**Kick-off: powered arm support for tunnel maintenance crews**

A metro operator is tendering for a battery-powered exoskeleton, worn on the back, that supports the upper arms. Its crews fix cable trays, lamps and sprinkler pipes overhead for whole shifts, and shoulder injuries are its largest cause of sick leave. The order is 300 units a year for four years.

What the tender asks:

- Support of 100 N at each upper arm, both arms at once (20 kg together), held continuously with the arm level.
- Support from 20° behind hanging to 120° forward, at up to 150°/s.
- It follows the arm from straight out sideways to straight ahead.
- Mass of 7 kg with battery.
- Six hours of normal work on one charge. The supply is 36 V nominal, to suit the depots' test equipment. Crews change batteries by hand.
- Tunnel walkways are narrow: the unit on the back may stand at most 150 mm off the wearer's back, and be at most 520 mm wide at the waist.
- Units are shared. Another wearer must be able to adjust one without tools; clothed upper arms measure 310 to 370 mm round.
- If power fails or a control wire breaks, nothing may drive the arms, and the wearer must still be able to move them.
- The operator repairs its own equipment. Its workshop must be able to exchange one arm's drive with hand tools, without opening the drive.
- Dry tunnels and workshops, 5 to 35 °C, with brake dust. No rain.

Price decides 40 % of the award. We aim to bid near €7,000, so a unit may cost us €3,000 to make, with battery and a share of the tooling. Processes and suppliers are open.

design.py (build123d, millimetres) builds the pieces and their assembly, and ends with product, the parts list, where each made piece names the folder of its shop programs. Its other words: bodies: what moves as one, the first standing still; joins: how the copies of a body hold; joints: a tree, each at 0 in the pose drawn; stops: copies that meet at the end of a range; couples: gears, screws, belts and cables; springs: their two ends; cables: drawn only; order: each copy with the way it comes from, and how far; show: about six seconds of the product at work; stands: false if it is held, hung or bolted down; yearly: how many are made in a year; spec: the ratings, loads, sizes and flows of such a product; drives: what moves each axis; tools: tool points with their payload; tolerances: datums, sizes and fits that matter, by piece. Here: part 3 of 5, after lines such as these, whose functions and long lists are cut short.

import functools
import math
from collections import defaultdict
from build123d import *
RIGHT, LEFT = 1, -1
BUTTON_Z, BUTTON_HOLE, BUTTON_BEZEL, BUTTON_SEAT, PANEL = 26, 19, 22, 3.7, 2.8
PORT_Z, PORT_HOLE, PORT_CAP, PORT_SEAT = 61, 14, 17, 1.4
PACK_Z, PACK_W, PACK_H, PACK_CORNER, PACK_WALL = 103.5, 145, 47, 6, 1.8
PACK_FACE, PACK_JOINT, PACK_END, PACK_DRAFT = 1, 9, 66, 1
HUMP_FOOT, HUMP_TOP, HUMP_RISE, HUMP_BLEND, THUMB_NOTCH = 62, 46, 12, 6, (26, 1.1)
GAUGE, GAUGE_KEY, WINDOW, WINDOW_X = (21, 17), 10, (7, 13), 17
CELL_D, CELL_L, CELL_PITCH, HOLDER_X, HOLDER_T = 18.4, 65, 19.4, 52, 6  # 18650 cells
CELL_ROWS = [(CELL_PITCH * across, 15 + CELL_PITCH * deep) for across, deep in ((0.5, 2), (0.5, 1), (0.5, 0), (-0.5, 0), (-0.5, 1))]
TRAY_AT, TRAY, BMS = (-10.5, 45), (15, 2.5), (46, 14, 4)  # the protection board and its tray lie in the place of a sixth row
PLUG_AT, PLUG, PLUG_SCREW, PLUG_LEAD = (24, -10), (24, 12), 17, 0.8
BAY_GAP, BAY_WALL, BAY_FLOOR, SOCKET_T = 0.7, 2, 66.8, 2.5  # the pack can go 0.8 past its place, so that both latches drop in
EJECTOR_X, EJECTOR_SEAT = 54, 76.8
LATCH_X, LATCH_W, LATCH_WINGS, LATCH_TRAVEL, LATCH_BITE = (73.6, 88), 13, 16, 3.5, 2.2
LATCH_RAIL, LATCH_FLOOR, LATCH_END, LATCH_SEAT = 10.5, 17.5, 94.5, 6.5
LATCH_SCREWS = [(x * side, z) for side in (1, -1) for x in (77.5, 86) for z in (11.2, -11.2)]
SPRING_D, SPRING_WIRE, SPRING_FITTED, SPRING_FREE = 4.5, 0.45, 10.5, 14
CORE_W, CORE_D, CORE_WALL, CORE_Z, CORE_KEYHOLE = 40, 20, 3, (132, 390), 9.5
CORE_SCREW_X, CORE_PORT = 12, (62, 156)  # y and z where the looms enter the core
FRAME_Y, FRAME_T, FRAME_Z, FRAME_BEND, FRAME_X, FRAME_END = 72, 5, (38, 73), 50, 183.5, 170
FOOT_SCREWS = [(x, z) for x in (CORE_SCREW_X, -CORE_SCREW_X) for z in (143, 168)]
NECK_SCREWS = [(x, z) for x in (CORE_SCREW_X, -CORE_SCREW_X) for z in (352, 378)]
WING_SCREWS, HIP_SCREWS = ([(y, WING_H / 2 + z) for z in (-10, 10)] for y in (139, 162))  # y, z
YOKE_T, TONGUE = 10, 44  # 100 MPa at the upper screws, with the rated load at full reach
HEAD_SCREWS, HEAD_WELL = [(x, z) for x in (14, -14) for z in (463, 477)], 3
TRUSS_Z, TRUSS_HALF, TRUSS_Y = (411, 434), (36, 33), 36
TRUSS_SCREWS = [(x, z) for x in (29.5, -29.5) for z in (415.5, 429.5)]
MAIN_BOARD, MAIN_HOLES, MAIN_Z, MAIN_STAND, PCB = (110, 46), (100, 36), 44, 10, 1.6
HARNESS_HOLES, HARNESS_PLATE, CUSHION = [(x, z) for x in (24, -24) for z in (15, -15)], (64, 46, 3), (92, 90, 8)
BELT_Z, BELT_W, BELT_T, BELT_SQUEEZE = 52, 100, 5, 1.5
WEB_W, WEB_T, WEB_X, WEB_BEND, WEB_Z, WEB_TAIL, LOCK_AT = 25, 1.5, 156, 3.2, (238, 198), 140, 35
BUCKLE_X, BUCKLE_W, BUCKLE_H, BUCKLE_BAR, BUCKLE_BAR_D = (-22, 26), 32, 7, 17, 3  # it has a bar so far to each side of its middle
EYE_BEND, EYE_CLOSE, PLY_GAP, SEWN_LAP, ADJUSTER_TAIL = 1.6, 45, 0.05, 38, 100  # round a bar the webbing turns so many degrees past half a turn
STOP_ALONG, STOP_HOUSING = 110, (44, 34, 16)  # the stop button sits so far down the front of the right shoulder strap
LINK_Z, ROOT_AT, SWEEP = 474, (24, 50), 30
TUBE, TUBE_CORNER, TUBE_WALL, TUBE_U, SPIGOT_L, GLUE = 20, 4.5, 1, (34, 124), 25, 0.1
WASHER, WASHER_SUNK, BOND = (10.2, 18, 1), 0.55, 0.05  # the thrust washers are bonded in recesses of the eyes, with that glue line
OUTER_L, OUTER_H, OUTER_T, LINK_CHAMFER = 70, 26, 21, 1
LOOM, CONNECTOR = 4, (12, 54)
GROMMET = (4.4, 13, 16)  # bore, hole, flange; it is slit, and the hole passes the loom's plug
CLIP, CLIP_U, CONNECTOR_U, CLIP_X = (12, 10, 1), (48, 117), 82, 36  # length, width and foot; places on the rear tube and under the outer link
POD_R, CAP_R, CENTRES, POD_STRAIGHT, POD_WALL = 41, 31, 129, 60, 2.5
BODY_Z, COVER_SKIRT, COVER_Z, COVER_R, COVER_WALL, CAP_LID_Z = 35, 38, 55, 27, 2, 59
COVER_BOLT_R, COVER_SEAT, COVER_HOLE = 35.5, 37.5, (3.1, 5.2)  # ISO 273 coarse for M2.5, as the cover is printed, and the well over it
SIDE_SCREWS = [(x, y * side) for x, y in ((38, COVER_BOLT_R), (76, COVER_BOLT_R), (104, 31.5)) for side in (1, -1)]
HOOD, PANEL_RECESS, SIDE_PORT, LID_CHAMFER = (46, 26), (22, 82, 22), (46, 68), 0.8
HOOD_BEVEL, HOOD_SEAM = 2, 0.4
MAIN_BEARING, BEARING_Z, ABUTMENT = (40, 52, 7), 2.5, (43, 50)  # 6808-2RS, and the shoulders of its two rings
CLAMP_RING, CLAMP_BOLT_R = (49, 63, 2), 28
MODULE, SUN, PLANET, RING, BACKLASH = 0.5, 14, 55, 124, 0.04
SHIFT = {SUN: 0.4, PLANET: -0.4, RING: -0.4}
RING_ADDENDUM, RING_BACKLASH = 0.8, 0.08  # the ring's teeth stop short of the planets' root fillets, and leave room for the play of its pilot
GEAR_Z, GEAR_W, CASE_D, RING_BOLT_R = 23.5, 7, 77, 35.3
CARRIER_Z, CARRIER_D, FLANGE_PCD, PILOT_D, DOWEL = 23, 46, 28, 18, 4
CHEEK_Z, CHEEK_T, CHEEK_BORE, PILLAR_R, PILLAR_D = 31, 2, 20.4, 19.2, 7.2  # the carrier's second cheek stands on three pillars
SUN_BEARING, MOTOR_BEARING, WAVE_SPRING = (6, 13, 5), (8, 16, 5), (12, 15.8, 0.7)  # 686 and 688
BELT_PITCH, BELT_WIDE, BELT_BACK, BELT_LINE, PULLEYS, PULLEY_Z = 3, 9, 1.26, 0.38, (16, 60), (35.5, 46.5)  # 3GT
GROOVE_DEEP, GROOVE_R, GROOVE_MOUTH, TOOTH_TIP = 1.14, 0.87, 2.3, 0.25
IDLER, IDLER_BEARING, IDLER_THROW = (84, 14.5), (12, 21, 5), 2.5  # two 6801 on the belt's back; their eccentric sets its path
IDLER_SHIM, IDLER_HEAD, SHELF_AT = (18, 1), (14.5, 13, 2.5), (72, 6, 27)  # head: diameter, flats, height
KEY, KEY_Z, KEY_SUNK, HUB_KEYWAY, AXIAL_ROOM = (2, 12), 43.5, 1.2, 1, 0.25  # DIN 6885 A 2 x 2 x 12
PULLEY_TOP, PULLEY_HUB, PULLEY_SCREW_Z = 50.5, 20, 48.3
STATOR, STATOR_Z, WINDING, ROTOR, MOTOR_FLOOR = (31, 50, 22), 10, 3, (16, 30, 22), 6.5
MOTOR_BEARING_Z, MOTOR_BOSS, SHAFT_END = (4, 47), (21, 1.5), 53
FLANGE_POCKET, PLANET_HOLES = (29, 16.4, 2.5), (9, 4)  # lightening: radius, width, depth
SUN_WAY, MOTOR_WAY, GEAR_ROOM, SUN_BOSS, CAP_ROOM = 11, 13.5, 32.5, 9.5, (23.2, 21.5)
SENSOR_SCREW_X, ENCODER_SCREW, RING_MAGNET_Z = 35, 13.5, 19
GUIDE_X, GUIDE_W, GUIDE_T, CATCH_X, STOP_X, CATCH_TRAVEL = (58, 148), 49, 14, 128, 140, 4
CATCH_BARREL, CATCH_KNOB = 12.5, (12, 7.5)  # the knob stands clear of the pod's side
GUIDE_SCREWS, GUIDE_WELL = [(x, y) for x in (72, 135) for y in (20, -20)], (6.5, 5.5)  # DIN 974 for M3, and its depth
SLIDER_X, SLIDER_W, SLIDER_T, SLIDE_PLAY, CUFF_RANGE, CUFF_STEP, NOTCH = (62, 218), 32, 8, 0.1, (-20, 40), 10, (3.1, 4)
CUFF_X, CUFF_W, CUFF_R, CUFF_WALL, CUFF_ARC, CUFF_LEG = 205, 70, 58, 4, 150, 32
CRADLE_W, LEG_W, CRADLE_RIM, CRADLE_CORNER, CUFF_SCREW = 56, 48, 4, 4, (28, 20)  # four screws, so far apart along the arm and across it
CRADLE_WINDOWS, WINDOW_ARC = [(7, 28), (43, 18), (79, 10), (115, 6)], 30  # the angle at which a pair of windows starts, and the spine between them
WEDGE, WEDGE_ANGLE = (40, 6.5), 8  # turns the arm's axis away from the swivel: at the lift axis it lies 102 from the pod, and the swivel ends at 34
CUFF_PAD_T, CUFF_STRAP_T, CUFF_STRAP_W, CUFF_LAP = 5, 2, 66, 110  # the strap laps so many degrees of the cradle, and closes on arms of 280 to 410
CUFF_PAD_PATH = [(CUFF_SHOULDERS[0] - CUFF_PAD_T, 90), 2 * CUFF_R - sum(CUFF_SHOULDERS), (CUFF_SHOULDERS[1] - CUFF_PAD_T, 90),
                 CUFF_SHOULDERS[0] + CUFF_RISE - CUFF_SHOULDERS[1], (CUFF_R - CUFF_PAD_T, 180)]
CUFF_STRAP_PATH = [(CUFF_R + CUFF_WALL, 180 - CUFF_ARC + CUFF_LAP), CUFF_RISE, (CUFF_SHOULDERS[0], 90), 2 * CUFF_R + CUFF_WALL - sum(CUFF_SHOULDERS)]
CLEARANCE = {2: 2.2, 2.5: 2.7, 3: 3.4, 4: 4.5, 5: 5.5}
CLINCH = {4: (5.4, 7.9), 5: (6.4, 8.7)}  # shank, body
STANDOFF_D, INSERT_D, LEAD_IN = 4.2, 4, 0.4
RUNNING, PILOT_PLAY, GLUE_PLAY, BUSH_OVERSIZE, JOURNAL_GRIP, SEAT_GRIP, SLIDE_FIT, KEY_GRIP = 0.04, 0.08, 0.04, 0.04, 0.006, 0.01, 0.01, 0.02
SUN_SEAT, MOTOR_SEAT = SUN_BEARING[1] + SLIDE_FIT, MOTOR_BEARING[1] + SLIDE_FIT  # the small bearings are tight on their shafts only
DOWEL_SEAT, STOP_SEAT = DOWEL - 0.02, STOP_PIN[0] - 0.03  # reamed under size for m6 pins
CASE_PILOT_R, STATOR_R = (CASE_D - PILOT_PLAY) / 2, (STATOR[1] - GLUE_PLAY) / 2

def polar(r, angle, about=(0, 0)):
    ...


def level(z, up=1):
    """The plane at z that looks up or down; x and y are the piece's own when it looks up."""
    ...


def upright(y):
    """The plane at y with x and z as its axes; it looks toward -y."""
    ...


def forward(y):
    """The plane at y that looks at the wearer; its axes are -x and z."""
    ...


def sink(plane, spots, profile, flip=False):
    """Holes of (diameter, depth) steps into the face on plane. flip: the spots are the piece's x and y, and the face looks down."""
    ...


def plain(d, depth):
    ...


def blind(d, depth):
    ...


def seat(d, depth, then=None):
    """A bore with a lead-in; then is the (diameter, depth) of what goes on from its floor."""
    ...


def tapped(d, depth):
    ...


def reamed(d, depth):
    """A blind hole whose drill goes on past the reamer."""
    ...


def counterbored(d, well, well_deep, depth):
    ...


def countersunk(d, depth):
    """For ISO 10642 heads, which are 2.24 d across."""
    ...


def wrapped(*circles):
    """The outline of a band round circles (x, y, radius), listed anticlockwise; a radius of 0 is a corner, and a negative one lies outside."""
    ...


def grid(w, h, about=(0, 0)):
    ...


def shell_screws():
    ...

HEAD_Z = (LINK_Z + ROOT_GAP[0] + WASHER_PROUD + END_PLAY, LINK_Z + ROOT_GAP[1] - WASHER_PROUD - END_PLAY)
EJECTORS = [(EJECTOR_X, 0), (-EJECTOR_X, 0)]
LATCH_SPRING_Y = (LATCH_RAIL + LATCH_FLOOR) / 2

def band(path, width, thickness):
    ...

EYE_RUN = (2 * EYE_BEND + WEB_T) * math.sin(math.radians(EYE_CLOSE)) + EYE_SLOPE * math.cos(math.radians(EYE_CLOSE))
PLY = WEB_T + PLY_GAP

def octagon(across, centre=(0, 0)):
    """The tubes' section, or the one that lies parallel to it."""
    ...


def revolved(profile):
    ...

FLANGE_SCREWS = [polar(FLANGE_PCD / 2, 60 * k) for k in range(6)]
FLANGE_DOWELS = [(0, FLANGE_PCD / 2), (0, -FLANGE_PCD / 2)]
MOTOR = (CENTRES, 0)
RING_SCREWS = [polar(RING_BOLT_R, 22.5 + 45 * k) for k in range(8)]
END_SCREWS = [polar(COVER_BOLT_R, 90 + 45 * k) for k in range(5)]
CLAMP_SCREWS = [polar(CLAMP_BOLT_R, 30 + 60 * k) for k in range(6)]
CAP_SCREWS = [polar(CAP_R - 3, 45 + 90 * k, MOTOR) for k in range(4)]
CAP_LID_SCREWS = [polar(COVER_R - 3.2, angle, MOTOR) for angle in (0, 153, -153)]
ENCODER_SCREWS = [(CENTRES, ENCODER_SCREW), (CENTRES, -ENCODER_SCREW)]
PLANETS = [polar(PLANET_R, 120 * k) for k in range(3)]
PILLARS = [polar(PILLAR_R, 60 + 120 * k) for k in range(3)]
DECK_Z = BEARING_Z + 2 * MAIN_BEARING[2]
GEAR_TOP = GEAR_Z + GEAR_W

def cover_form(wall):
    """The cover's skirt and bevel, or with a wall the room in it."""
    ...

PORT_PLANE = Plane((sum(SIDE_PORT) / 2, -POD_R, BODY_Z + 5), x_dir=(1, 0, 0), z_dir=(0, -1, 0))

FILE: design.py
@functools.cache
def make_pod_cover():
    screws = END_SCREWS + SIDE_SCREWS
    with BuildPart() as bosses:
        with BuildSketch(level(BODY_Z)):
            for x, y in screws:  # each boss runs out into the wall
                SlotCenterPoint(polar(3, math.degrees(math.atan2(y, min(x, 0))), (x, y)), (x, y), 8)
        extrude(amount=COVER_Z - BODY_Z)
        add(cover_form(COVER_WALL / 2), mode=Mode.INTERSECT)
    with BuildPart() as cover:
        add(cover_form(0) - cover_form(COVER_WALL))
        add(bosses.part)
        with BuildSketch(level(BODY_Z - 2)):  # lips that step into the body
            with Locations([(sum(SIDE_PORT) / 2, side * (POD_R - POD_WALL - 0.8)) for side in (1, -1)]):
                Rectangle(16, 1.2)
        extrude(amount=2)
        with BuildSketch(level(BODY_Z)):
            with Locations([(sum(SIDE_PORT) / 2, side * (POD_R - POD_WALL - 0.2)) for side in (1, -1)]):
                Rectangle(16, 2.4)
        extrude(amount=2)
        with BuildSketch(level(BODY_Z)):
            with Locations(MOTOR):
                Circle(CAP_R + 0.3)
            with Locations((CENTRES + 12, 0)):
                Rectangle(50, 2 * POD_R)
        extrude(amount=COVER_Z, mode=Mode.SUBTRACT)
        sink(level(COVER_Z), screws, plain(COVER_HOLE[1], COVER_Z - COVER_SEAT))
        sink(level(COVER_SEAT), screws, plain(COVER_HOLE[0], COVER_SEAT - BODY_Z))
        with BuildSketch(level(COVER_Z)):
            with Locations((sum(PANEL_RECESS[:2]) / 2, 0)):
                SlotOverall(PANEL_RECESS[1] - PANEL_RECESS[0], PANEL_RECESS[2])
        extrude(amount=-0.6, mode=Mode.SUBTRACT)
        with BuildSketch(level(COVER_Z)):  # open toward the cap, so that the cover goes on over the encoder's lead
            with Locations((CENTRES - HOOD[0] + 13, 0)):
                SlotOverall(20, 6)
        extrude(amount=-COVER_WALL - 1, mode=Mode.SUBTRACT)
        with BuildSketch(PORT_PLANE):  # vent on the side that faces down
            with Locations((0, 1.5)):
                RectangleRounded(SIDE_PORT[1] - SIDE_PORT[0], 8, 1.5)
        extrude(amount=-10, mode=Mode.SUBTRACT)
    return cover.part


@functools.cache
def make_pod_cover_left():
    return mirror(make_pod_cover(), about=Plane.XZ)


@functools.cache
def make_motor_cap():
    """Carries the motor shaft's outer bearing; the belt leaves through a window on the cover's side."""
    bevel, bearing = CAP_R - COVER_R, MOTOR_BEARING_Z[1]
    with BuildPart() as cap:
        with Locations(MOTOR):
            add(revolved([(0, COVER_Z), (COVER_R, COVER_Z), (CAP_R, COVER_Z - bevel), (CAP_R, BODY_Z), (STATOR_R, BODY_Z), (STATOR_R, BODY_Z - 2),
                          (CAP_ROOM[0], BODY_Z - 2), (CAP_ROOM[0], bearing), (CAP_ROOM[1], bearing), (CAP_ROOM[1], COVER_Z - 3), (11, COVER_Z - 3), (11, bearing), (0, bearing)]))
        with BuildSketch(level(bearing)):
            with Locations((CENTRES - CAP_R, 0)):
                Rectangle(2 * CAP_R - 24, 32)
        extrude(amount=-20, mode=Mode.SUBTRACT)
        sink(level(bearing, -1), [MOTOR], seat(MOTOR_SEAT, MOTOR_BEARING[2] + WAVE_SPRING[2], (MOTOR_WAY, COVER_Z - bearing)), flip=True)
        sink(level(COVER_Z), CAP_SCREWS, counterbored(2, 4.2, 5, COVER_Z - BODY_Z))
        sink(level(COVER_Z), CAP_LID_SCREWS, tapped(2, 4.5))
        sink(level(COVER_Z), ENCODER_SCREWS, plain(2, 3))  # M2
    return cap.part


@functools.cache
def make_cap_lid():
    """The round face over the motor's encoder, with the hood that takes its lead into the cover."""
    thick = CAP_LID_Z - COVER_Z
    with BuildPart() as lid:
        with BuildSketch(level(COVER_Z)) as outline:
            with Locations(MOTOR):
                Circle(COVER_R)
            with Locations((CENTRES - HOOD[0] / 2, 0)):
                RectangleRounded(*HOOD, 2)
            fillet(outline.vertices().filter_by(lambda v: CENTRES - COVER_R < v.X < CENTRES - 10), 3.2)
        extrude(amount=thick)
        chamfer(lid.faces().sort_by(Axis.Z)[-1].edges(), LID_CHAMFER)
        split(bisect_by=Plane((CENTRES - HOOD[0] + HOOD_BEVEL, 0, CAP_LID_Z), z_dir=(-1, 0, 1)), keep=Keep.BOTTOM)
        with Locations((*MOTOR, CAP_LID_Z)):  # the seam between the round face and the hood
            add(revolved([(COVER_R - HOOD_SEAM, 0), (COVER_R, -HOOD_SEAM), (COVER_R + HOOD_SEAM, 0)]), mode=Mode.SUBTRACT)
        with BuildSketch(level(COVER_Z)):
            with Locations(MOTOR):
                Circle(18.5)
            with Locations((CENTRES - HOOD[0] / 2 + 1, 0)):
                RectangleRounded(HOOD[0] - 4, 10, 3.2)
        extrude(amount=thick - 1.2, mode=Mode.SUBTRACT)
        sink(level(CAP_LID_Z), CAP_LID_SCREWS, countersunk(2, thick))
    return lid.part


# ---- The drive ----
def hub_profile():
    """(radius, z) of the carrier's outside, from the bracket's end."""
    journal = (MAIN_BEARING[0] + JOURNAL_GRIP) / 2
    return [(journal - LEAD_IN, BEARING_Z), (journal, BEARING_Z + LEAD_IN), (journal, DECK_Z), (ABUTMENT[0] / 2, DECK_Z), (ABUTMENT[0] / 2, DECK_Z + 0.8),
            (CARRIER_D / 2, DECK_Z + 0.8), (CARRIER_D / 2, CARRIER_Z)]


PLANET_FOOT, PLANET_NEEDLE, PLANET_SHIM = 5, (6, 10, 6), (6.1, 12, 0.4)  # HK0606
PLANET_BORE = PLANET_NEEDLE[1] - 0.01  # N6, for a drawn cup in steel


@functools.cache
def make_carrier_hub():
    with BuildPart() as hub:
        add(revolved([(0, BEARING_Z), *hub_profile(), (0, CARRIER_Z)]))
        with BuildSketch(level(CARRIER_Z)):
            with Locations(PILLARS):
                Circle(PILLAR_D / 2)
        extrude(amount=CHEEK_Z - CARRIER_Z)
        sink(level(CHEEK_Z), PILLARS, tapped(3, 7.5))
        sink(level(BEARING_Z, -1), [(0, 0)], seat(PILOT_D, DECK_Z - BEARING_Z - 1, (SUN_WAY, CARRIER_Z)))
        sink(level(CARRIER_Z), [(0, 0)], seat(SUN_SEAT, SUN_BEARING[2]))
        sink(level(BEARING_Z, -1), FLANGE_SCREWS, tapped(4, 10), flip=True)
        sink(level(BEARING_Z, -1), FLANGE_DOWELS, reamed(DOWEL_SEAT, 6), flip=True)
        sink(level(CARRIER_Z), PLANETS, reamed(PLANET_FOOT, 4.8))
    return hub.part


@functools.cache
def make_carrier_cheek():
    """Carries the outer ends of the planets' pins, and keeps them in."""
    with BuildPart() as cheek:
        with BuildSketch(level(CHEEK_Z)):
            Circle(CARRIER_D / 2)
            Circle(CHEEK_BORE / 2, mode=Mode.SUBTRACT)
        extrude(amount=CHEEK_T)
        sink(level(CHEEK_Z + CHEEK_T), PLANETS, plain(PLANET_FOOT, CHEEK_T))
        sink(level(CHEEK_Z + CHEEK_T), PILLARS, countersunk(3, CHEEK_T))
    return cheek.part


def planet_pin_profile():
    foot, journal, end, top = PLANET_FOOT / 2 + 0.01, PLANET_NEEDLE[0] / 2 - 0.003, PLANET_FOOT / 2 - 0.005, CHEEK_Z + CHEEK_T
    return [(0, CARRIER_Z - 4.4), (foot - 0.3, CARRIER_Z - 4.4), (foot, CARRIER_Z - 4.1), (foot, CARRIER_Z), (journal, CARRIER_Z), (journal, CHEEK_Z),
            (end, CHEEK_Z), (end, top - 0.3), (end - 0.3, top), (0, top)]


@functools.cache
def make_planet_pin():
    return revolved(planet_pin_profile())


def wheel_points(teeth, internal=False):
    """Corners of an involute wheel of 20 degrees with a tooth on X, one list for each tooth: root, base, flank and tip points on both sides."""
    pitch_r, shift = MODULE * teeth / 2, MODULE * SHIFT[teeth]
    thick = math.pi * MODULE / 2 + 2 * shift * math.tan(math.radians(20)) + (RING_BACKLASH if internal else -BACKLASH)
    tip, root = pitch_r + shift + MODULE * (1.25 if internal else 1), pitch_r + shift - MODULE * (RING_ADDENDUM if internal else 1.25)
    base = pitch_r * math.cos(math.radians(20))
    involute = lambda r: math.tan(math.acos(base / r)) - math.acos(base / r)
    half = lambda r: math.degrees(thick / 2 / pitch_r + involute(pitch_r) - involute(max(r, base)))
    start = max(root, base)
    radii = [*([root] if root < base else []), start, (start + tip) / 2, tip]
    return [[polar(r, 360 * k / teeth - half(r)) for r in radii] + [polar(r, 360 * k / teeth + half(r)) for r in radii[::-1]] for k in range(teeth)]


def toothed(teeth, internal=False):
    """An external wheel's outline, or the hole in the ring gear."""
    rows = wheel_points(teeth, internal)
    edges = []
    for row, after in zip(rows, rows[1:] + rows[:1]):
        middle = len(row) // 2
        edges += [Edge.make_three_point_arc(*row[middle - 3:middle]), Edge.make_line(row[middle - 1], row[middle]),
                  Edge.make_three_point_arc(*row[middle:middle + 3]), Edge.make_line(row[-1], after[0])]
        if middle == 4:
            edges += [Edge.make_line(row[0], row[1]), Edge.make_line(row[-2], row[-1])]
    return Face(Wire(edges))


SUN_Z = (CARRIER_Z - SUN_BEARING[2], PULLEY_TOP)
SUN_TEETH_Z, PULLEY_NOSE, SHAFT_FLAT = (CARRIER_Z, GEAR_TOP + 0.5), 7.6, 0.5  # the bearings stand against the ends of the teeth
SUN_JOURNAL, KEY_FLOOR = SUN_TEETH_Z[1] + SUN_BEARING[2], SUN_BEARING[0] / 2 - KEY_SUNK


def sun_profile(gear_r):
    """Beyond its journal the shaft is slimmer, so that bearing and pulley slide down it."""
    (low, high), r, slim = SUN_TEETH_Z, (SUN_BEARING[0] + JOURNAL_GRIP) / 2, (SUN_BEARING[0] - SLIDE_FIT) / 2
    return [(0, SUN_Z[0]), (r - 0.3, SUN_Z[0]), (r, SUN_Z[0] + 0.3), (r, low), (gear_r, low), (gear_r, high), (r, high), (r, SUN_JOURNAL), (slim, SUN_JOURNAL),
            (slim, SUN_Z[1] - 0.3), (slim - 0.3, SUN_Z[1]), (0, SUN_Z[1])]


@functools.cache
def make_sun_shaft():
    with BuildPart() as sun:
        add(revolved(sun_profile(SUN_BEARING[0] / 2 + 0.02)))
        with BuildSketch(level(SUN_TEETH_Z[0])):
            add(toothed(SUN))
        extrude(amount=SUN_TEETH_Z[1] - SUN_TEETH_Z[0])
        with BuildSketch(Plane.YZ.offset(KEY_FLOOR)):  # seat for the pulley's key
            with Locations((0, KEY_Z)):
                SlotOverall(KEY[1], KEY[0] - KEY_GRIP, rotation=90)
        extrude(amount=KEY[0], mode=Mode.SUBTRACT)
    return sun.part


@functools.cache
def make_planet():
    with BuildPart() as planet:
        with BuildSketch(level(GEAR_Z)):
            add(toothed(PLANET))
        extrude(amount=GEAR_W)
        sink(level(GEAR_TOP), [(0, 0)], seat(PLANET_BORE, GEAR_W))
        sink(level(GEAR_TOP), [polar(PLANET_HOLES[0], 60 * k) for k in range(6)], plain(PLANET_HOLES[1], GEAR_W))
    return planet.part


@functools.cache
def make_ring_gear():
    with BuildPart() as gear:
        with BuildSketch(level(GEAR_Z)):
            Circle(CASE_PILOT_R)
            add(toothed(RING, internal=True), mode=Mode.SUBTRACT)
        extrude(amount=GEAR_W)
        sink(level(GEAR_TOP), RING_SCREWS, plain(CLEARANCE[2.5], GEAR_W))
    return gear.part


@functools.cache
def make_clamp_ring():
    with BuildPart() as clamp:
        with BuildSketch(level(DECK_Z)):
            Circle(CLAMP_RING[1] / 2)
            Circle(CLAMP_RING[0] / 2, mode=Mode.SUBTRACT)
        extrude(amount=CLAMP_RING[2])
        sink(level(DECK_Z + CLAMP_RING[2]), CLAMP_SCREWS, countersunk(2.5, CLAMP_RING[2]))
    return clamp.part


GEAR_ROOF = CHEEK_Z + CHEEK_T + 0.4


@functools.cache
def make_gear_cover():
    inside, r, boss = SUN_TEETH_Z[1], CASE_PILOT_R, SUN_JOURNAL + 1.5
    with BuildPart() as cover:
        add(revolved([(0, inside), (SUN_BOSS, inside), (SUN_BOSS, GEAR_ROOF), (GEAR_ROOM, GEAR_ROOF), (GEAR_ROOM, GEAR_TOP), (r, GEAR_TOP), (r, BODY_Z),
                      (SUN_BOSS, BODY_Z), (SUN_BOSS, boss), (0, boss)]))
        sink(level(inside, -1), [(0, 0)], seat(SUN_SEAT, SUN_BEARING[2] + AXIAL_ROOM, (SUN_WAY, 8)))
        sink(level(BODY_Z), RING_SCREWS, plain(CLEARANCE[2.5], BODY_Z - GEAR_TOP))
        sink(level(BODY_Z), END_SCREWS, plain(2.5, BODY_Z - GEAR_TOP))  # M2.5
    return cover.part


def pulley_r(teeth):
    """Outside radius of a pulley."""
    return teeth * BELT_PITCH / math.tau - BELT_LINE


def grooved(teeth):
    """A 3GT pulley's outline, with a groove on X: a round bottom that flares to the mouth, and rounded tips."""
    r, circles = pulley_r(teeth), []
    half = math.degrees(GROOVE_MOUTH / 2 / (r - TOOTH_TIP))
    for k in range(teeth):
        before, after = ((*polar(r - TOOTH_TIP, 360 * k / teeth + turn), TOOTH_TIP) for turn in (-half, half))
        circles += [before, (*polar(r - GROOVE_DEEP + GROOVE_R, 360 * k / teeth), -GROOVE_R), after]
    return wrapped(*circles)

@functools.cache
def make_large_pulley():
    (low, high), r, nose = PULLEY_Z, pulley_r(PULLEYS[1]), SUN_JOURNAL
    with BuildPart() as pulley:
        with BuildSketch(level(low)):
            add(grooved(PULLEYS[1]))
        extrude(amount=high - low)
        sink(level(low, -1), [(0, 0)], plain(2 * (r - 3), high - low - 2.5))
        add(revolved([(0, nose), (PULLEY_NOSE / 2, nose), (PULLEY_NOSE / 2, nose + 2), (7, nose + 2), (7, high), (PULLEY_HUB / 2, high), (PULLEY_HUB / 2, PULLEY_TOP), (0, PULLEY_TOP)]))
        sink(level(high), [polar(17, 30 + 60 * k) for k in range(6)], plain(11, 3))
        sink(level(nose, -1), [(0, 0)], seat(SUN_BEARING[0], PULLEY_TOP - nose))
        with BuildSketch(level(nose)):  # keyway
            Rectangle(SUN_BEARING[0] / 2 + HUB_KEYWAY, KEY[0] + RUNNING, align=(Align.MIN, Align.CENTER))
        extrude(amount=PULLEY_TOP - nose, mode=Mode.SUBTRACT)
        sink(Plane.YZ.offset(PULLEY_HUB / 2), [(0, PULLEY_SCREW_Z)], plain(3, PULLEY_HUB / 2))  # M3
    return pulley.part


IDLER_Z = BODY_Z + IDLER_SHIM[1]
IDLER_TOP = IDLER_Z + 2 * IDLER_BEARING[2] + IDLER_HEAD[2]


def eccentric_profile():
    r, foot, neck = (IDLER_BEARING[0] + JOURNAL_GRIP) / 2, BODY_Z + AXIAL_ROOM, IDLER_TOP - IDLER_HEAD[2]
    return [(0, foot), (r - LEAD_IN, foot), (r, foot + LEAD_IN), (r, neck), (IDLER_HEAD[0] / 2, neck), (IDLER_HEAD[0] / 2, IDLER_TOP), (0, IDLER_TOP)]


@functools.cache
def make_idler_eccentric():
    """A spanner turns it about its screw, which then clamps head, inner rings and shim on the shelf."""
    with BuildPart() as eccentric:
        add(revolved(eccentric_profile()))
        Box(2 * IDLER_HEAD[0], IDLER_HEAD[1], 4 * IDLER_TOP, mode=Mode.INTERSECT)
        sink(level(IDLER_TOP), [(-IDLER_THROW, 0)], plain(4.3, IDLER_TOP - BODY_Z))
    return eccentric.part


SMALL_HUB_Z, SMALL_SCREW_Z, MAGNET, SHAFT_BORE = 30.5, 33.7, (6, 2.5), (5, 23)  # the small pulley's hub reaches into the rotor


def motor_shaft_profile():
    r, core, low = (MOTOR_BEARING[0] + JOURNAL_GRIP) / 2, (ROTOR[0] - GLUE_PLAY) / 2, MOTOR_BEARING_Z[0]
    shoulder, end = low + MOTOR_BEARING[2], SMALL_HUB_Z - 0.5
    return [(0, low), (r - 0.3, low), (r, low + 0.3), (r, shoulder), (5, shoulder), (5, STATOR_Z - 0.6), (9, STATOR_Z - 0.6), (9, STATOR_Z), (core, STATOR_Z),
            (core, end - LEAD_IN), (core - LEAD_IN, end), (5, end), (5, SMALL_HUB_Z), (r, SMALL_HUB_Z), (r, SHAFT_END - 0.3), (r - 0.3, SHAFT_END), (0, SHAFT_END)]


@functools.cache
def make_motor_shaft():
    with BuildPart() as shaft:
        add(revolved(motor_shaft_profile()))
        sink(level(SHAFT_END), [(0, 0)], plain(MAGNET[0] + 0.1, MAGNET[1]))
        sink(level(MOTOR_BEARING_Z[0], -1), [(0, 0)], blind(*SHAFT_BORE))
        with BuildSketch(level(SMALL_SCREW_Z - 2.5)):  # flat for the pulley's set screw
            with Locations((MOTOR_BEARING[0] / 2 - SHAFT_FLAT + 5, 0)):
                Rectangle(10, 10)
        extrude(amount=5, mode=Mode.SUBTRACT)
    return shaft.part


# ---- Cuff, in the pod's coordinates ----
SLIDER_Z = -SLIDE_PLAY - SLIDER_T / 2
NOTCHES = [CATCH_X - k for k in range(CUFF_RANGE[0], CUFF_RANGE[1] + 1, CUFF_STEP)]
CUFF_SEAT = Plane((CUFF_X - (CUFF_R + CUFF_WALL) * math.sin(math.radians(WEDGE_ANGLE)), 0, -SLIDE_PLAY - SLIDER_T - WEDGE[1]),
                  x_dir=(math.cos(math.radians(WEDGE_ANGLE)), 0, math.sin(math.radians(WEDGE_ANGLE))), z_dir=(math.tan(math.radians(WEDGE_ANGLE)), 0, -1))
SEAT_SCREWS = grid(*CUFF_SCREW)


def guide_side(side, half_wide):
    return Plane((0, side * half_wide, SLIDER_Z), x_dir=(1, 0, 0), z_dir=(0, side, 0))


@functools.cache
def make_cuff_guide():
    length, middle = GUIDE_X[1] - GUIDE_X[0], sum(GUIDE_X) / 2
    with BuildPart() as guide:
        with BuildSketch():
            with Locations((middle, 0)):
                RectangleRounded(length, GUIDE_W, 3)
        extrude(amount=-GUIDE_T)
        chamfer(guide.faces().sort_by(Axis.Z)[0].edges(), LINK_CHAMFER)
        with BuildSketch():
            with Locations((middle, 0)):
                Rectangle(length, SLIDER_W + 2 * SLIDE_PLAY)
        extrude(amount=-SLIDER_T - 2 * SLIDE_PLAY, mode=Mode.SUBTRACT)
        with BuildSketch():  # lightening
            with Locations((middle - 3, 0)):
                RectangleRounded(length - 24, SLIDER_W - 6, 5)
        extrude(amount=-GUIDE_T, mode=Mode.SUBTRACT)
        sink(level(-GUIDE_T, -1), GUIDE_SCREWS, counterbored(3, *GUIDE_WELL, GUIDE_T), flip=True)
        sink(level(-GUIDE_T, -1), [(STOP_X, 0)], plain(DOWEL_SEAT, GUIDE_T))
        for side in (1, -1):
            sink(guide_side(side, GUIDE_W / 2), [(CATCH_X, 0)], plain(5, (GUIDE_W - SLIDER_W) / 2))  # M5, for the catch
    return guide.part


@functools.cache
def make_cuff_slider():
    top = level(-SLIDE_PLAY)
    with BuildPart() as slider:
        with BuildSketch(top):
            with Locations((sum(SLIDER_X) / 2, 0)):
                RectangleRounded(SLIDER_X[1] - SLIDER_X[0], SLIDER_W, 3)
            with Locations((STOP_X - sum(CUFF_RANGE) / 2, 0)):  # its ends stop the slide
                SlotOverall(CUFF_RANGE[1] - CUFF_RANGE[0] + DOWEL, DOWEL + 0.3, mode=Mode.SUBTRACT)
        extrude(amount=-SLIDER_T)
        with BuildSketch(top):  # lightening
            with Locations((SLIDER_X[0] + 17, 0)):
                RectangleRounded(28, 20, 4.2)
            with Locations((CUFF_SEAT.origin.X - 1.5, 0)):
                RectangleRounded(CUFF_SCREW[0] - 10, 20, 4.2)
            with Locations(grid(0, 14.6, (STOP_X - sum(CUFF_RANGE) / 2, 0))[:2]):
                SlotOverall(CUFF_RANGE[1] - CUFF_RANGE[0] + 8, 6.4)
        extrude(amount=2 - SLIDER_T, mode=Mode.SUBTRACT)
        sink(CUFF_SEAT, SEAT_SCREWS, plain(4, 3 * SLIDER_T))  # M4
        for side in (1, -1):
            sink(guide_side(side, SLIDER_W / 2), [(x, 0) for x in NOTCHES], blind(*NOTCH))
    return slider.part


@functools.cache
def make_cuff_wedge():
    """Lies between slider and cradle."""
    with BuildPart() as wedge:
        with BuildSketch(level(-SLIDE_PLAY - SLIDER_T)):
            with Locations((CUFF_SEAT.origin.X - 1, 0)):
                RectangleRounded(WEDGE[0], CUFF_LEG, 2)
                RectangleRounded(CUFF_SCREW[0] - 10, CUFF_LEG - 8, 4.2, mode=Mode.SUBTRACT)
        extrude(amount=-2 * WEDGE[1])
        split(bisect_by=CUFF_SEAT, keep=Keep.BOTTOM)
        sink(CUFF_SEAT, SEAT_SCREWS, plain(CLEARANCE[4], 2 * WEDGE[1]))
    return wedge.part


CUFF_FACE = Plane((CUFF_R, -CUFF_LEG / 2, 0), x_dir=(0, 0, 1), z_dir=(-1, 0, 0))


def cradle_patch(start, arc, across):
    """A patch of the cradle's wall with round corners, from the angle start, between the two heights of across."""
    with BuildPart(mode=Mode.PRIVATE) as patch:
        with BuildSketch(Plane.XZ.rotated((0, 0, start))):
            with Locations((CUFF_R + CUFF_WALL / 2, sum(across) / 2)):
                Rectangle(CUFF_WALL, across[1] - across[0])
        revolve(axis=Axis.Z, revolution_arc=arc)
        fillet(patch.edges().filter_by(GeomType.LINE).filter_by(lambda e: abs((e % 0).Z) < 0.01), CRADLE_CORNER)
    return patch.part


def cradle_windows():
    """(start, arc, across) of each window."""
    return [(start, WINDOW_ARC, sorted((side * spine / 2, side * (CRADLE_W / 2 - CRADLE_RIM)))) for start, spine in CRADLE_WINDOWS for side in (1, -1)]


@functools.cache
def make_cuff_shell():
    """A rolled plate: a flat leg for the slider, and a cradle under the arm, whose axis is Z."""
    with BuildPart() as shell:
        with BuildSketch(CUFF_FACE):
            with Locations((0, CRADLE_CORNER)):
                RectangleRounded(LEG_W, CUFF_LEG + 2 * CRADLE_CORNER, CRADLE_CORNER)
            Rectangle(CRADLE_W, CUFF_LEG, mode=Mode.INTERSECT)
        extrude(amount=-CUFF_WALL)
        add(cradle_patch(0, CUFF_ARC, (-CRADLE_W / 2, CRADLE_W / 2)))
        add([cradle_patch(*window) for window in cradle_windows()], mode=Mode.SUBTRACT)
        sink(CUFF_FACE, SEAT_SCREWS, countersunk(4, CUFF_WALL))
    return shell.part


@functools.cache
def make_cuff_pad():
    """Lines the cradle and runs on as a flap over the arm."""
    return band(CUFF_PAD_PATH, CUFF_W, CUFF_PAD_T)


@functools.cache
def make_cuff_strap():
    """Sewn on the pad's flap; closes on the cradle with hook and loop."""
    return band(CUFF_STRAP_PATH, CUFF_STRAP_W, CUFF_STRAP_T)


@functools.cache
def ring(bore, outside, length):
    with BuildPart(mode=Mode.PRIVATE) as part:
        with BuildSketch():
            Circle(outside / 2)
            Circle(bore / 2, mode=Mode.SUBTRACT)
        extrude(amount=length)
    return part.part


@functools.cache
def block(w, h, length, corner=0.3):
    with BuildPart(mode=Mode.PRIVATE) as part:
        with BuildSketch():
            RectangleRounded(w, h, corner)
        extrude(amount=length)
    return part.part


@functools.cache
def screw(standard, d, length):
    """The origin is on the face that bears on the work, or on top of a sunk head; the shank points to -z."""
    r, key = d / 2, {2: 1.5, 2.2: 1.5, 2.5: 2, 3: 2.5, 4: 3, 5: 4}[d]
    if standard == "ISO4762":
        head = {2: 3.8, 2.5: 4.5, 3: 5.5, 4: 7, 5: 8.5}[d] / 2
        top, outline = d, [(r, 0), (head, 0), (head, 0.9 * d), (head - 0.1 * d, d)]
    elif standard == "ISO10642":
        top, outline, key = 0, [(r, -0.62 * d), (1.12 * d, 0)], 0.8 * key
    elif standard == "ISO4026":
        top, outline, key = 0, [(r, 0)], d / 2
    else:
        top = {"ISO7380": 0.55, "ISO7045": 0.8, "TAPPING": 0.83}[standard] * d
        head = (1 if standard == "ISO7045" else 0.95) * d
        outline, key = [(r, 0), (head, 0), (head, 0.25 * top), (0.8 * head, 0.7 * top), (0.55 * head, top)], 0.8 * key
    tip = [(0.2, -length), (r, 0.8 * d - length)] if standard == "TAPPING" else [(0.38 * d, -length), (r, 0.12 * d - length)]
    with BuildPart(mode=Mode.PRIVATE) as part:
        add(revolved([(0, -length), *tip, *outline, (0, top)]))
        with BuildSketch(level(top)):
            RegularPolygon(key / 2, 6, major_radius=False)
        extrude(amount=-0.4 * d, mode=Mode.SUBTRACT)
    return part.part


@functools.cache
def dowel(d, length):
    return revolved([(0, 0), (0.4 * d, 0), (d / 2, 0.1 * d), (d / 2, length - 0.1 * d), (0.4 * d, length), (0, length)])


@functools.cache
def make_insert():
    return revolved([(1.5, 0), (INSERT_D / 2, 0), (INSERT_D / 2, -5), (1.5, -5)])


@functools.cache
def clinch_nut(d):
    shank, body = CLINCH[d]
    return revolved([(d / 2, -0.9), (shank / 2, -0.9), (shank / 2, 0), (body / 2, 0), (body / 2, 2), (d / 2, 2)])


def inner_ring(bore, outside, width):
    return ring(bore, bore + 0.32 * (outside - bore), width)


def outer_ring(bore, outside, width):
    """With its balls and shields, which stand back from both faces."""
    near, far = (bore + 0.32 * (outside - bore)) / 2 + 0.05, (outside - 0.25 * (outside - bore)) / 2
    return revolved([(near, 0.3), (far, 0.3), (far, 0), (outside / 2, 0), (outside / 2, width), (far, width), (far, width - 0.3), (near, width - 0.3)])


@functools.cache
def make_link_tube():
    with BuildPart() as tube:
        with BuildSketch():
            add(octagon(TUBE))
            add(octagon(TUBE - 2 * TUBE_WALL), mode=Mode.SUBTRACT)
        extrude(amount=TUBE_U[1] - TUBE_U[0])
    return tube.part


@functools.cache
def make_stator():
    """The stack stands on z = 0; the end windings are slimmer."""
    (bore, outside, length), winding = STATOR, WINDING
    near, far, stack = bore / 2 + 1, outside / 2 - 2.5, STATOR_R
    return revolved([(bore / 2, 0), (near, 0), (near, -winding), (far, -winding), (far, 0), (stack, 0), (stack, length), (far, length),
                     (far, length + winding), (near, length + winding), (near, length), (bore / 2, length)])


@functools.cache
def make_small_pulley():
    (low, high), r, bore = PULLEY_Z, pulley_r(PULLEYS[0]), MOTOR_BEARING[0] / 2
    with BuildPart() as pulley:
        add(revolved([(0, SMALL_HUB_Z), (7.5, SMALL_HUB_Z), (7.5, low), (r + 2, low), (r + 2, low + 0.7), (bore + 1, low + 0.7), (bore + 1, high - 0.7), (r + 2, high - 0.7),
                      (r + 2, high), (bore + 1.2, high), (bore + 1.2, MOTOR_BEARING_Z[1]), (0, MOTOR_BEARING_Z[1])]))
        with BuildSketch(level(low)):
            add(grooved(PULLEYS[0]))
        extrude(amount=high - low)
        sink(level(MOTOR_BEARING_Z[1]), [(0, 0)], plain(2 * bore, MOTOR_BEARING_Z[1] - SMALL_HUB_Z))
        sink(Plane.YZ.offset(7.5), [(0, SMALL_SCREW_Z)], plain(3, 7.5))
    return pulley.part


@functools.cache
def make_key():
    with BuildPart() as key:
        with BuildSketch(Plane.YZ):
            SlotOverall(KEY[1], KEY[0], rotation=90)
        extrude(amount=KEY[0])
    return key.part


@functools.cache
def make_toothed_belt():
    """Its back and cords; the teeth lie in the pulleys' grooves."""
    loop = lambda grow: wrapped((0, 0, pulley_r(PULLEYS[1]) + grow), (*MOTOR, pulley_r(PULLEYS[0]) + grow),
                                (*IDLER, grow - BELT_BACK - 0.02 - IDLER_BEARING[1] / 2))
    with BuildPart() as belt:
        with BuildSketch(level(sum(PULLEY_Z) / 2)):
            add(loop(BELT_BACK))
            add(loop(0.02), mode=Mode.SUBTRACT)
        extrude(amount=BELT_WIDE / 2, both=True)
    return belt.part


@functools.cache
def make_motor_encoder():
    with BuildPart() as encoder:
        add(block(14, 2 * ENCODER_SCREW + 6, 1, 3))
        with BuildSketch():
            Rectangle(4, 4)
        extrude(amount=-1)
        sink(level(1), [(0, ENCODER_SCREW), (0, -ENCODER_SCREW)], plain(CLEARANCE[2], 1))
    return encoder.part


@functools.cache
def make_encoder_magnet():
    return revolved([(0, 0), (MAGNET[0] / 2, 0), (MAGNET[0] / 2, MAGNET[1]), (0, MAGNET[1])])


@functools.cache
def make_output_sensor():
    """A potted read head with its chip at the nose; the origin is its screw hole."""
    with BuildPart() as sensor:
        with Locations((0.5, 0, 0)):
            add(block(18, 11.6, 4.6, 1))
        sink(level(4.6), [(0, 0)], counterbored(2, 4.6, 3, 4.6))
    return sensor.part


def catch_body_length():
    return (GUIDE_W - SLIDER_W) / 2 - 0.6


@functools.cache
def make_catch_body():
    """An M5 index plunger with a long barrel; the origin is under its shoulder."""
    with BuildPart() as body:
        add(revolved([(0, -catch_body_length()), (2.5, -catch_body_length()), (2.5, 0), (3.4, 0), (3.4, CATCH_BARREL), (0, CATCH_BARREL)]))
        with BuildSketch(level(CATCH_BARREL)):
            RegularPolygon(3.5, 6, major_radius=False)
        extrude(amount=-3.5)
        sink(level(CATCH_BARREL), [(0, 0)], plain(3.06, 30))
    return body.part


@functools.cache
def make_catch_pin():
    tip, r, top = -catch_body_length() - CATCH_TRAVEL + 0.2, CATCH_KNOB[0] / 2, CATCH_BARREL + CATCH_KNOB[1]
    return revolved([(0, tip), (1.2, tip), (1.5, tip + 0.3), (1.5, CATCH_BARREL), (3.5, CATCH_BARREL), (3.5, top - 5), (r, top - 3.5), (r, top - 1), (r - 1, top), (0, top)])


CLIP_HIGH, CONNECTOR_HIGH = CLIP[2] + LOOM / 2 + 0.2, CLIP[2] + CONNECTOR[0] / 2


@functools.cache
def make_loom_clip():
    """It sticks on z = 0, and the loom, which runs along X, snaps in from above."""
    with BuildPart() as clip:
        add(block(*CLIP, 1))
        with BuildSketch(Plane.YZ):
            with Locations((0, CLIP_HIGH)):
                Circle(LOOM / 2 + 1)
                Circle(LOOM / 2 + 0.1, mode=Mode.SUBTRACT)
                Rectangle(LOOM - 1, LOOM, align=(Align.CENTER, Align.MIN), mode=Mode.SUBTRACT)
        extrude(amount=3, both=True)
    return clip.part


@functools.cache
def make_loom_connector():
    """Plug and socket, mated along X, in a holder that sticks on z = 0."""
    r, end = CONNECTOR[0] / 2, CONNECTOR[1] / 2
    with BuildPart() as pair:
        add(block(2 * CLIP[0], CLIP[1], CLIP[2] + 2, 1))
        add(Pos(0, 0, CONNECTOR_HIGH) * Rot(0, 90, 0) * revolved([(0, -end), (3, -end), (r, 6 - end), (r, end - 6), (3, end), (0, end)]))
    return pair.part


@functools.cache
def make_grommet():
    """The flange bears on z = 0."""
    bore, hole, flange = (d / 2 for d in GROMMET)
    return revolved([(bore, -CORE_WALL), (hole + 0.04, -CORE_WALL), (hole + 0.04, 0), (flange, 0), (flange, 1), (bore + 0.5, 1), (bore, 0.5)])


@functools.cache
def make_cell():
    r = CELL_D / 2
    return revolved([(0, 0), (r - 0.4, 0), (r, 0.5), (r, CELL_L - 1.7), (r - 0.4, CELL_L - 1.2), (3.3, CELL_L - 1.2), (3.3, CELL_L), (0, CELL_L)])


@functools.cache
def make_pack_plug():
    """Its mouth is on z = 0."""
    with BuildPart() as plug:
        add(block(*PLUG, 14))
        with BuildSketch():
            Rectangle(18.4, 6.4)
        extrude(amount=9, mode=Mode.SUBTRACT)
        chamfer(plug.faces().sort_by(Axis.Z)[0].inner_wires()[0].edges(), PLUG_LEAD)
    return plug.part


@functools.cache
def make_bay_socket():
    with BuildPart() as socket:
        with Locations((0, 0, -SOCKET_T)):
            add(block(2 * PLUG_SCREW + 7, PLUG[1] + 2, SOCKET_T, 2))
        add([block(*PLUG, BAY_WALL), block(18, 6, BAY_FLOOR + BAY_WALL - PACK_END + 8, 1)])
        chamfer(socket.faces().sort_by(Axis.Z)[-1].edges(), PLUG_LEAD)
        sink(level(0), [(PLUG_SCREW, 0), (-PLUG_SCREW, 0)], plain(2, SOCKET_T))
    return socket.part


@functools.cache
def make_gauge_panel():
    with BuildPart() as panel:
        with Locations((0, 0, -5)):
            add(block(*GAUGE, 5.2, 1))
        with Locations((0, 0, -6)):
            add(block(2 * WINDOW_X + 5, GAUGE[1] + 4, 6 - PACK_WALL, 1))
        with Locations((WINDOW_X - 1.5, 0, -3), (1.5 - WINDOW_X, 0, -3)):
            add(block(*WINDOW, 3, 1.5))
        sink(level(0.2), [(0, 0)], plain(GAUGE_KEY, 1.5))
    return panel.part


@functools.cache
def make_gauge_key():
    r = GAUGE_KEY / 2
    return revolved([(0, -1.3), (r, -1.3), (r, 0.8), (r - 1.5, 1.5), (0, 1.8)])


@functools.cache
def make_power_button():
    """For a 19 mm panel hole; the bezel bears on z = 0."""
    r, bezel = BUTTON_HOLE / 2, BUTTON_BEZEL / 2
    return revolved([(0, -32), (7, -32), (7, -24), (r, -24), (r, 0), (bezel, 0), (bezel, 0.6), (bezel - 1.2, 1.8), (9, 1.8), (9, 0.6), (5, 0.6), (5, 1.8), (0, 1.8)])


@functools.cache
def make_service_port():
    """A capped socket for a 14 mm panel hole."""
    r, cap = PORT_HOLE / 2, PORT_CAP / 2
    return revolved([(0, -18), (r, -18), (r, 0), (cap, 0), (cap, 2.5), (cap - 1.5, 4), (0, 4.4)])


@functools.cache
def panel_nut(d):
    with BuildPart(mode=Mode.PRIVATE) as nut:
        with BuildSketch():
            RegularPolygon(d / 2 + 2, 6, major_radius=False)
            Circle(d / 2, mode=Mode.SUBTRACT)
        extrude(amount=-3)
    return nut.part


@functools.cache
def make_stop_button():
    """It is glued on z = 0, and its lead plugs in at the end toward -X."""
    with BuildPart() as button:
        add(block(*STOP_HOUSING, 6))
        add(Pos(0, 0, STOP_HOUSING[2]) * revolved([(0, -1), (7, -1), (7, 4), (14, 4), (14, 8), (12, 10), (0, 10)]))
    return button.part


@functools.cache
def make_buckle():
    """A side-release buckle for 25 mm webbing, shut; it lies on z = 0, with its fixed bar toward -X and its adjuster's bar and lip toward +X."""
    wide, opening, lip = WEB_W + 1, BUCKLE_BAR - 4.5, BUCKLE_BAR + EYE_RUN
    with BuildPart() as buckle:
        with BuildSketch():
            with Locations((sum(BUCKLE_X) / 2, 0)):
                RectangleRounded(BUCKLE_X[1] - BUCKLE_X[0], BUCKLE_W, 2.5)
            with Locations((2, 19), (2, -19)):
                Circle(8, mode=Mode.SUBTRACT)
        extrude(amount=BUCKLE_H)
        chamfer(buckle.faces().sort_by(Axis.Z)[-1].outer_wire().edges(), 1)
        with BuildSketch(Plane.XZ):
            Polygon((BUCKLE_X[0], 0), (-opening, 0), (-opening, BUCKLE_H), (BUCKLE_X[0], BUCKLE_H), align=None)
            Polygon((opening, 0), (BUCKLE_X[1], 0), (BUCKLE_X[1], WEB_T + PLY), (lip, WEB_T + PLY), (lip, BUCKLE_H), (opening, BUCKLE_H), align=None)
            with Locations([(side * BUCKLE_BAR, WEB_T + EYE_BEND) for side in (1, -1)]):
                Circle(BUCKLE_BAR_D / 2, mode=Mode.SUBTRACT)
        extrude(amount=wide / 2, both=True, mode=Mode.SUBTRACT)
        with BuildSketch(level(BUCKLE_H)):
            Polygon((-10, -10), (10, 0), (-10, 10), align=None)
        extrude(amount=-1, mode=Mode.SUBTRACT)
    return buckle.part


@functools.cache
def make_ladder_lock():
    """Grips both legs of the webbing, which runs along X."""
    gap = 2 * (WEB_BEND + WEB_T)
    with BuildPart() as lock:
        with BuildSketch():
            RectangleRounded(32, WEB_W + 7, 3)
            with Locations((7, 0), (-7, 0)):
                RectangleRounded(8, WEB_W, 1, mode=Mode.SUBTRACT)
        extrude(amount=gap / 2 + 2, both=True)
        Box(32, WEB_W, gap, mode=Mode.SUBTRACT)
    return lock.part


# ======== Where each copy sits, what it moves with, and when it goes in ========
PLACES, BODIES, JOINS, JOINTS, STOPS, COUPLES, SPRINGS, CABLES, DRIVES, TOOLS = defaultdict(list), defaultdict(list), [], [], [], [], [], [], [], []
ORIGIN, UP, DOWN = Location(), (0, 0, 1), (0, 0, -1)
X_WAY, Y_WAY, BACK_X, BACK_Y = (1, 0, 0), (0, 1, 0), (-1, 0, 0), (0, -1, 0)
SIDES = {RIGHT: "right", LEFT: "left"}
SCREW_KINDS = {"Cap screw": "ISO4762", "Button screw": "ISO7380", "Sunk screw": "ISO10642", "Pan screw": "ISO7045", "Set screw": "ISO4026"}
SCREWS = {}


def listed(values):
    return [round(v, 4) for v in values]


def spot(frame, *local):
    return listed((frame * Pos(*local)).position)


def way(frame, *local):
    return [round(v, 6) for v in ((frame * Pos(*local)).position - frame.position).normalized()]


def on(plane, spots, flip=False):
    """The places of sink(plane, spots)."""
    return [plane.location * Pos(x, -y if flip else y) for x, y in spots]


def facing(origin, z_dir, x_dir=None):
    return Plane(origin, x_dir=x_dir, z_dir=z_dir).location


def handed(side, place):
    """A place on the right side, or its mirror image about XZ on the left."""
    plane, flip = Plane(place), lambda v: (v.X, side * v.Y, v.Z)
    return facing(flip(plane.origin), flip(plane.z_dir), flip(plane.x_dir))


class Unit:
    """What is put together on one fixture. Places and ways are given in its own frame."""

    def __init__(self, name, body, frame=ORIGIN):
        self.name, self.body, self.frame, self.steps = name, body, frame, []

    def enter(self, piece, place, body=None):
        PLACES[piece].append(self.frame * place)
        BODIES[body or self.body].append(f"{piece}-{len(PLACES[piece])}")
        return BODIES[body or self.body][-1]

    def step(self, copies, out=None, travel=40, **more):
        self.steps.append({"put": copies, **({"from": way(self.frame, *out), "travel": travel} if out else {}), **more})

    def put(self, piece, places=ORIGIN, out=None, travel=40, join=None, body=None, **more):
        """Puts copies in, coming from out; join is (the copy that holds them, how)."""
        copies = [self.enter(piece, place, body) for place in (places if isinstance(places, list) else [places])]
        self.step(copies, out, travel, **more)
        JOINS.extend([copy, *join] for copy in copies if join)
        return copies if isinstance(places, list) else copies[0]

    def screws(self, kind, d, length, places, travel=None, body=None):
        name = f"{kind} M{d}x{length}"
        SCREWS[name] = f"{SCREW_KINDS[kind]} M{d}x{length}"
        return self.put(name, places, way(places[0], *UP), travel or length + 10, body=body)

    def bearings(self, size, places, out, inner_body, outer_body, travel=40):
        """Ball bearings, one after the other; gives their (inner, outer) rings."""
        pairs = [(self.enter(f"Bearing {size} inner ring", place, inner_body), self.enter(f"Bearing {size} outer ring", place, outer_body)) for place in places]
        for pair in pairs:
            self.step(list(pair), out, travel)
        return pairs

    def take(self, unit, out=None, travel=60, **more):
        self.steps.append({"group": unit.name, "steps": unit.steps})
        self.step(["@" + unit.name], out, travel, **more)


def joint(name, kind, parent, child, frame, axis=UP, **more):
    JOINTS.append({"name": name, "type": kind, "on": parent, "moves": child, "at": spot(frame, 0, 0, 0), "axis": way(frame, *axis), **more})


def stops(name, span, low, high=None):
    STOPS.extend({"joint": name, "at": at, "between": list(pair)} for at, pair in zip(span, (low, high or low)))


def through(body, frame, *points):
    """Points of a cable, each (place, direction) in frame."""
    return [[body, spot(frame, *at), way(frame, *heading)] for at, heading in points]


def cable(d, *runs):
    CABLES.append({"d": d, "finish": "black rubber", "through": [point for run in runs for point in run]})


# ---- Battery ----
PACK = Pos(0, 0, PACK_Z) * Rot(90, 0, 0)
STRIP_T, BMS_AT = 0.2, (-PLUG_AT[0], TRAY_AT[0], -TRAY_AT[1] - TRAY[1] - BMS[2])


def build_battery():
    pack = Unit("battery pack", "battery", PACK)
    case = pack.put("Battery case")
    pack.put("Battery plug", Pos(*PLUG_AT, -PACK_END), DOWN, 20, (case, "glue"))
    stack = Unit("cell stack", "battery", PACK)
    holders = stack.put("Cell holder", [facing((x, 0, 0), (-1, 0, 0), (0, 1, 0)) for x in (HOLDER_X, -HOLDER_X)], join=(case, "glue"))
    tray = stack.put("Board tray", Pos(0, TRAY_AT[0], -TRAY_AT[1] - TRAY[1]), X_WAY, 2 * HOLDER_X + 10, (holders[0], "glue"))
    JOINS.append([tray, holders[1], "glue"])
    sticks = []
    for k, (across, deep) in enumerate(CELL_ROWS):  # two cells end to end in each row, and every other row turned round
        plus = 1 if k % 2 else -1
        ends = {}
        for end, holder in zip((1, -1), holders):
            ends[end] = stack.put("Cell", facing((CELL_L * (end - plus) / 2 + end * STRIP_T, across, -deep), (plus, 0, 0)), (end, 0, 0), 70, (holder, "glue"))
            if end > 0:
                tab = stack.put("Folded tab", facing((-STRIP_T, across, -deep), X_WAY), BACK_X, 70)
            JOINS.append([tab, ends[end], "weld"])  # welded while the two cells lie side by side, and then folded
        sticks.append((plus, ends))
    for k, (plus, ends) in enumerate(sticks[:-1]):
        (a0, d0), (a1, d1) = CELL_ROWS[k:k + 2]
        bridge = facing((plus * (CELL_L + STRIP_T), (a0 + a1) / 2, -(d0 + d1) / 2), (plus, 0, 0), (0, a1 - a0, d0 - d1))
        strip = stack.put("Nickel strip", bridge, (plus, 0, 0), 10, (ends[plus], "weld"))
        JOINS.append([strip, sticks[k + 1][1][plus], "weld"])
    # The board is fixed and wired while the stack lies on the bench; the leads of plug and gauge are long enough to reach it there
    stack.put("Protection board", Pos(*BMS_AT), DOWN, 20, (tray, "glue"))
    pack.take(stack, UP, 70)
    front = Unit("battery front", "battery", PACK)
    face = front.put("Battery face", join=(case, "glue"))
    gauge = [front.enter(piece, Pos(0, 0, HUMP_RISE - PACK_FACE)) for piece in ("Charge gauge", "Gauge key")]
    front.step(gauge, DOWN, 25)
    JOINS.append([gauge[0], face, "glue"])
    pack.take(front, UP, 20)
    joint("battery", "slide", "back", "battery", PACK, range=[0, PACK_END + 5], comes_out=True, after={f"{name} latch": LATCH_TRAVEL for name in SIDES.values()},
          holds_by=[case, "Latch-1"])
    return pack


# ---- Covers ----
def build_rear_cover():
    cover = Unit("rear cover", "back")
    shell = cover.put("Outer shell")
    cover.put("Spine inlay", ORIGIN, (0, -1, 0), 20, (shell, "glue"))
    for piece, nut, z, y in (("Power button", "Button nut", BUTTON_Z, BUTTON_SEAT), ("Service port", "Port nut", PORT_Z, PORT_SEAT)):
        seat_at = upright(y).location * Pos(0, z)
        if piece == "Power button":
            cover.step([cover.enter(piece, seat_at), cover.enter("Button ring", seat_at * Pos(0, 0, 0.6))], (0, -1, 0), 45)
        else:
            cover.put(piece, seat_at, (0, -1, 0), 45)
        cover.put(nut, seat_at * Pos(0, 0, -PANEL), (0, 1, 0), 45)
    well = Unit("battery well", "back", PACK)
    bay = well.put("Battery bay")
    well.put("Bay socket", Pos(*PLUG_AT, -BAY_FLOOR - BAY_WALL), DOWN, 20)
    well.screws("Sunk screw", 2, 4, on(level(-BAY_FLOOR), [(PLUG_AT[0] + side * PLUG_SCREW, PLUG_AT[1]) for side in SIDES]), 70)
    well.put("Ejector spring", on(level(-EJECTOR_SEAT), EJECTORS), UP, 80, (bay, "press"))  # their end coils grip the pegs, so they stay when the pack is out
    for side, name in SIDES.items():
        turn, body = Rot(0, 0, 90 - 90 * side), f"{name} latch"
        bolt = Unit(f"{name} bolt", body, PACK * turn)
        latch = bolt.put("Latch")
        spring = bolt.put("Latch spring", facing((LATCH_END - SPRING_FITTED, 0, -LATCH_SPRING_Y), (1, 0, 0)), (1, 0, 0), 15, body="back")
        well.take(bolt, UP, 20)
        joint(body, "slide", "back", body, PACK * turn * Pos(LATCH_X[1], 0, -LATCH_SPRING_Y), (1, 0, 0), range=[0, LATCH_TRAVEL])
        stops(body, (0, LATCH_TRAVEL), (latch, bay), (latch, shell))
        SPRINGS.append({"copy": spring, "from": [body, spot(PACK * turn, LATCH_END - SPRING_FITTED, 0, -LATCH_SPRING_Y)],
                        "to": ["back", spot(PACK * turn, LATCH_END, 0, -LATCH_SPRING_Y)]})
    cover.take(well, (0, 1, 0), 130)
    cover.put("Bay screw", [PACK * place for place in on(level(-LATCH_SEAT), LATCH_SCREWS)], (0, -1, 0), 25)
    return cover


def build_front_cover():
    cover = Unit("front cover", "back")
    shell = cover.put("Inner shell")
    cover.put("Insert", [upright(y).location * Pos(x, z) for x, z, y in shell_screws()], (0, -1, 0), 40, (shell, "press"))  # knurled, and melted in
    return cover


def bond_washers(unit, eye, middle, high):
    """The thrust washers of an eye whose bore runs along Z of middle."""
    for up in (1, -1):
        place = middle * level(up * (high / 2 - WASHER_SUNK + BOND), up).location
        unit.put("Thrust washer", place, way(place, *UP), 10, (eye, "glue"))


def build_frame(robot):
    plate = robot.put("Waist frame")
    robot.put("Clinch nut M5", on(forward(FRAME_Y + FRAME_T), FOOT_SCREWS), Y_WAY, 10, (plate, "press"))
    robot.put("Clinch nut M4", on(upright(FRAME_Y), [(x, BELT_Z + z) for x, z in HARNESS_HOLES]), BACK_Y, 10, (plate, "press"))
    for side in SIDES:
        nuts = [facing((side * (FRAME_X + FRAME_T), y, z), (side, 0, 0)) for y, z in WING_SCREWS + HIP_SCREWS]
        robot.put("Clinch nut M4", nuts, (side, 0, 0), 10, (plate, "press"))
    holes = grid(*MAIN_HOLES, (0, MAIN_Z))
    board_y = FRAME_Y + FRAME_T - MAIN_STAND
    robot.put("Standoff", on(upright(FRAME_Y + FRAME_T), holes), Y_WAY, 15, (plate, "press"))
    robot.put("Main board", upright(board_y).location * Pos(0, MAIN_Z), BACK_Y, 20)
    robot.screws("Button screw", 3, 8, on(upright(board_y - PCB), holes))
    core = robot.put("Spine core", ORIGIN, BACK_Y, 20)
    for side in SIDES:
        robot.put("Grommet", facing((side * CORE_W / 2, *CORE_PORT), (side, 0, 0)), (side, 0, 0), 10, (core, "press"))
    robot.screws("Cap screw", 5, 10, on(upright(FRAME_Y - CORE_WALL), FOOT_SCREWS), 40)
    robot.put("Yoke plate", ORIGIN, Y_WAY, 20)
    robot.screws("Cap screw", 5, 12, on(upright(FRAME_Y - CORE_WALL), NECK_SCREWS), 40)
    eyes = Unit("root eyes", "back")
    head = eyes.put("Yoke head")
    for side in SIDES:
        bond_washers(eyes, head, Pos(side * ROOT_AT[0], ROOT_AT[1], sum(HEAD_Z) / 2), HEAD_Z[1] - HEAD_Z[0])
    robot.take(eyes, BACK_Y, 20)
    robot.screws("Cap screw", 5, 16, on(forward(FRAME_Y + YOKE_T - HEAD_WELL), HEAD_SCREWS))
    robot.put("Truss block", ORIGIN, BACK_Y, 20)
    robot.screws("Cap screw", 3, 40, on(upright(TRUSS_Y + 4), TRUSS_SCREWS))
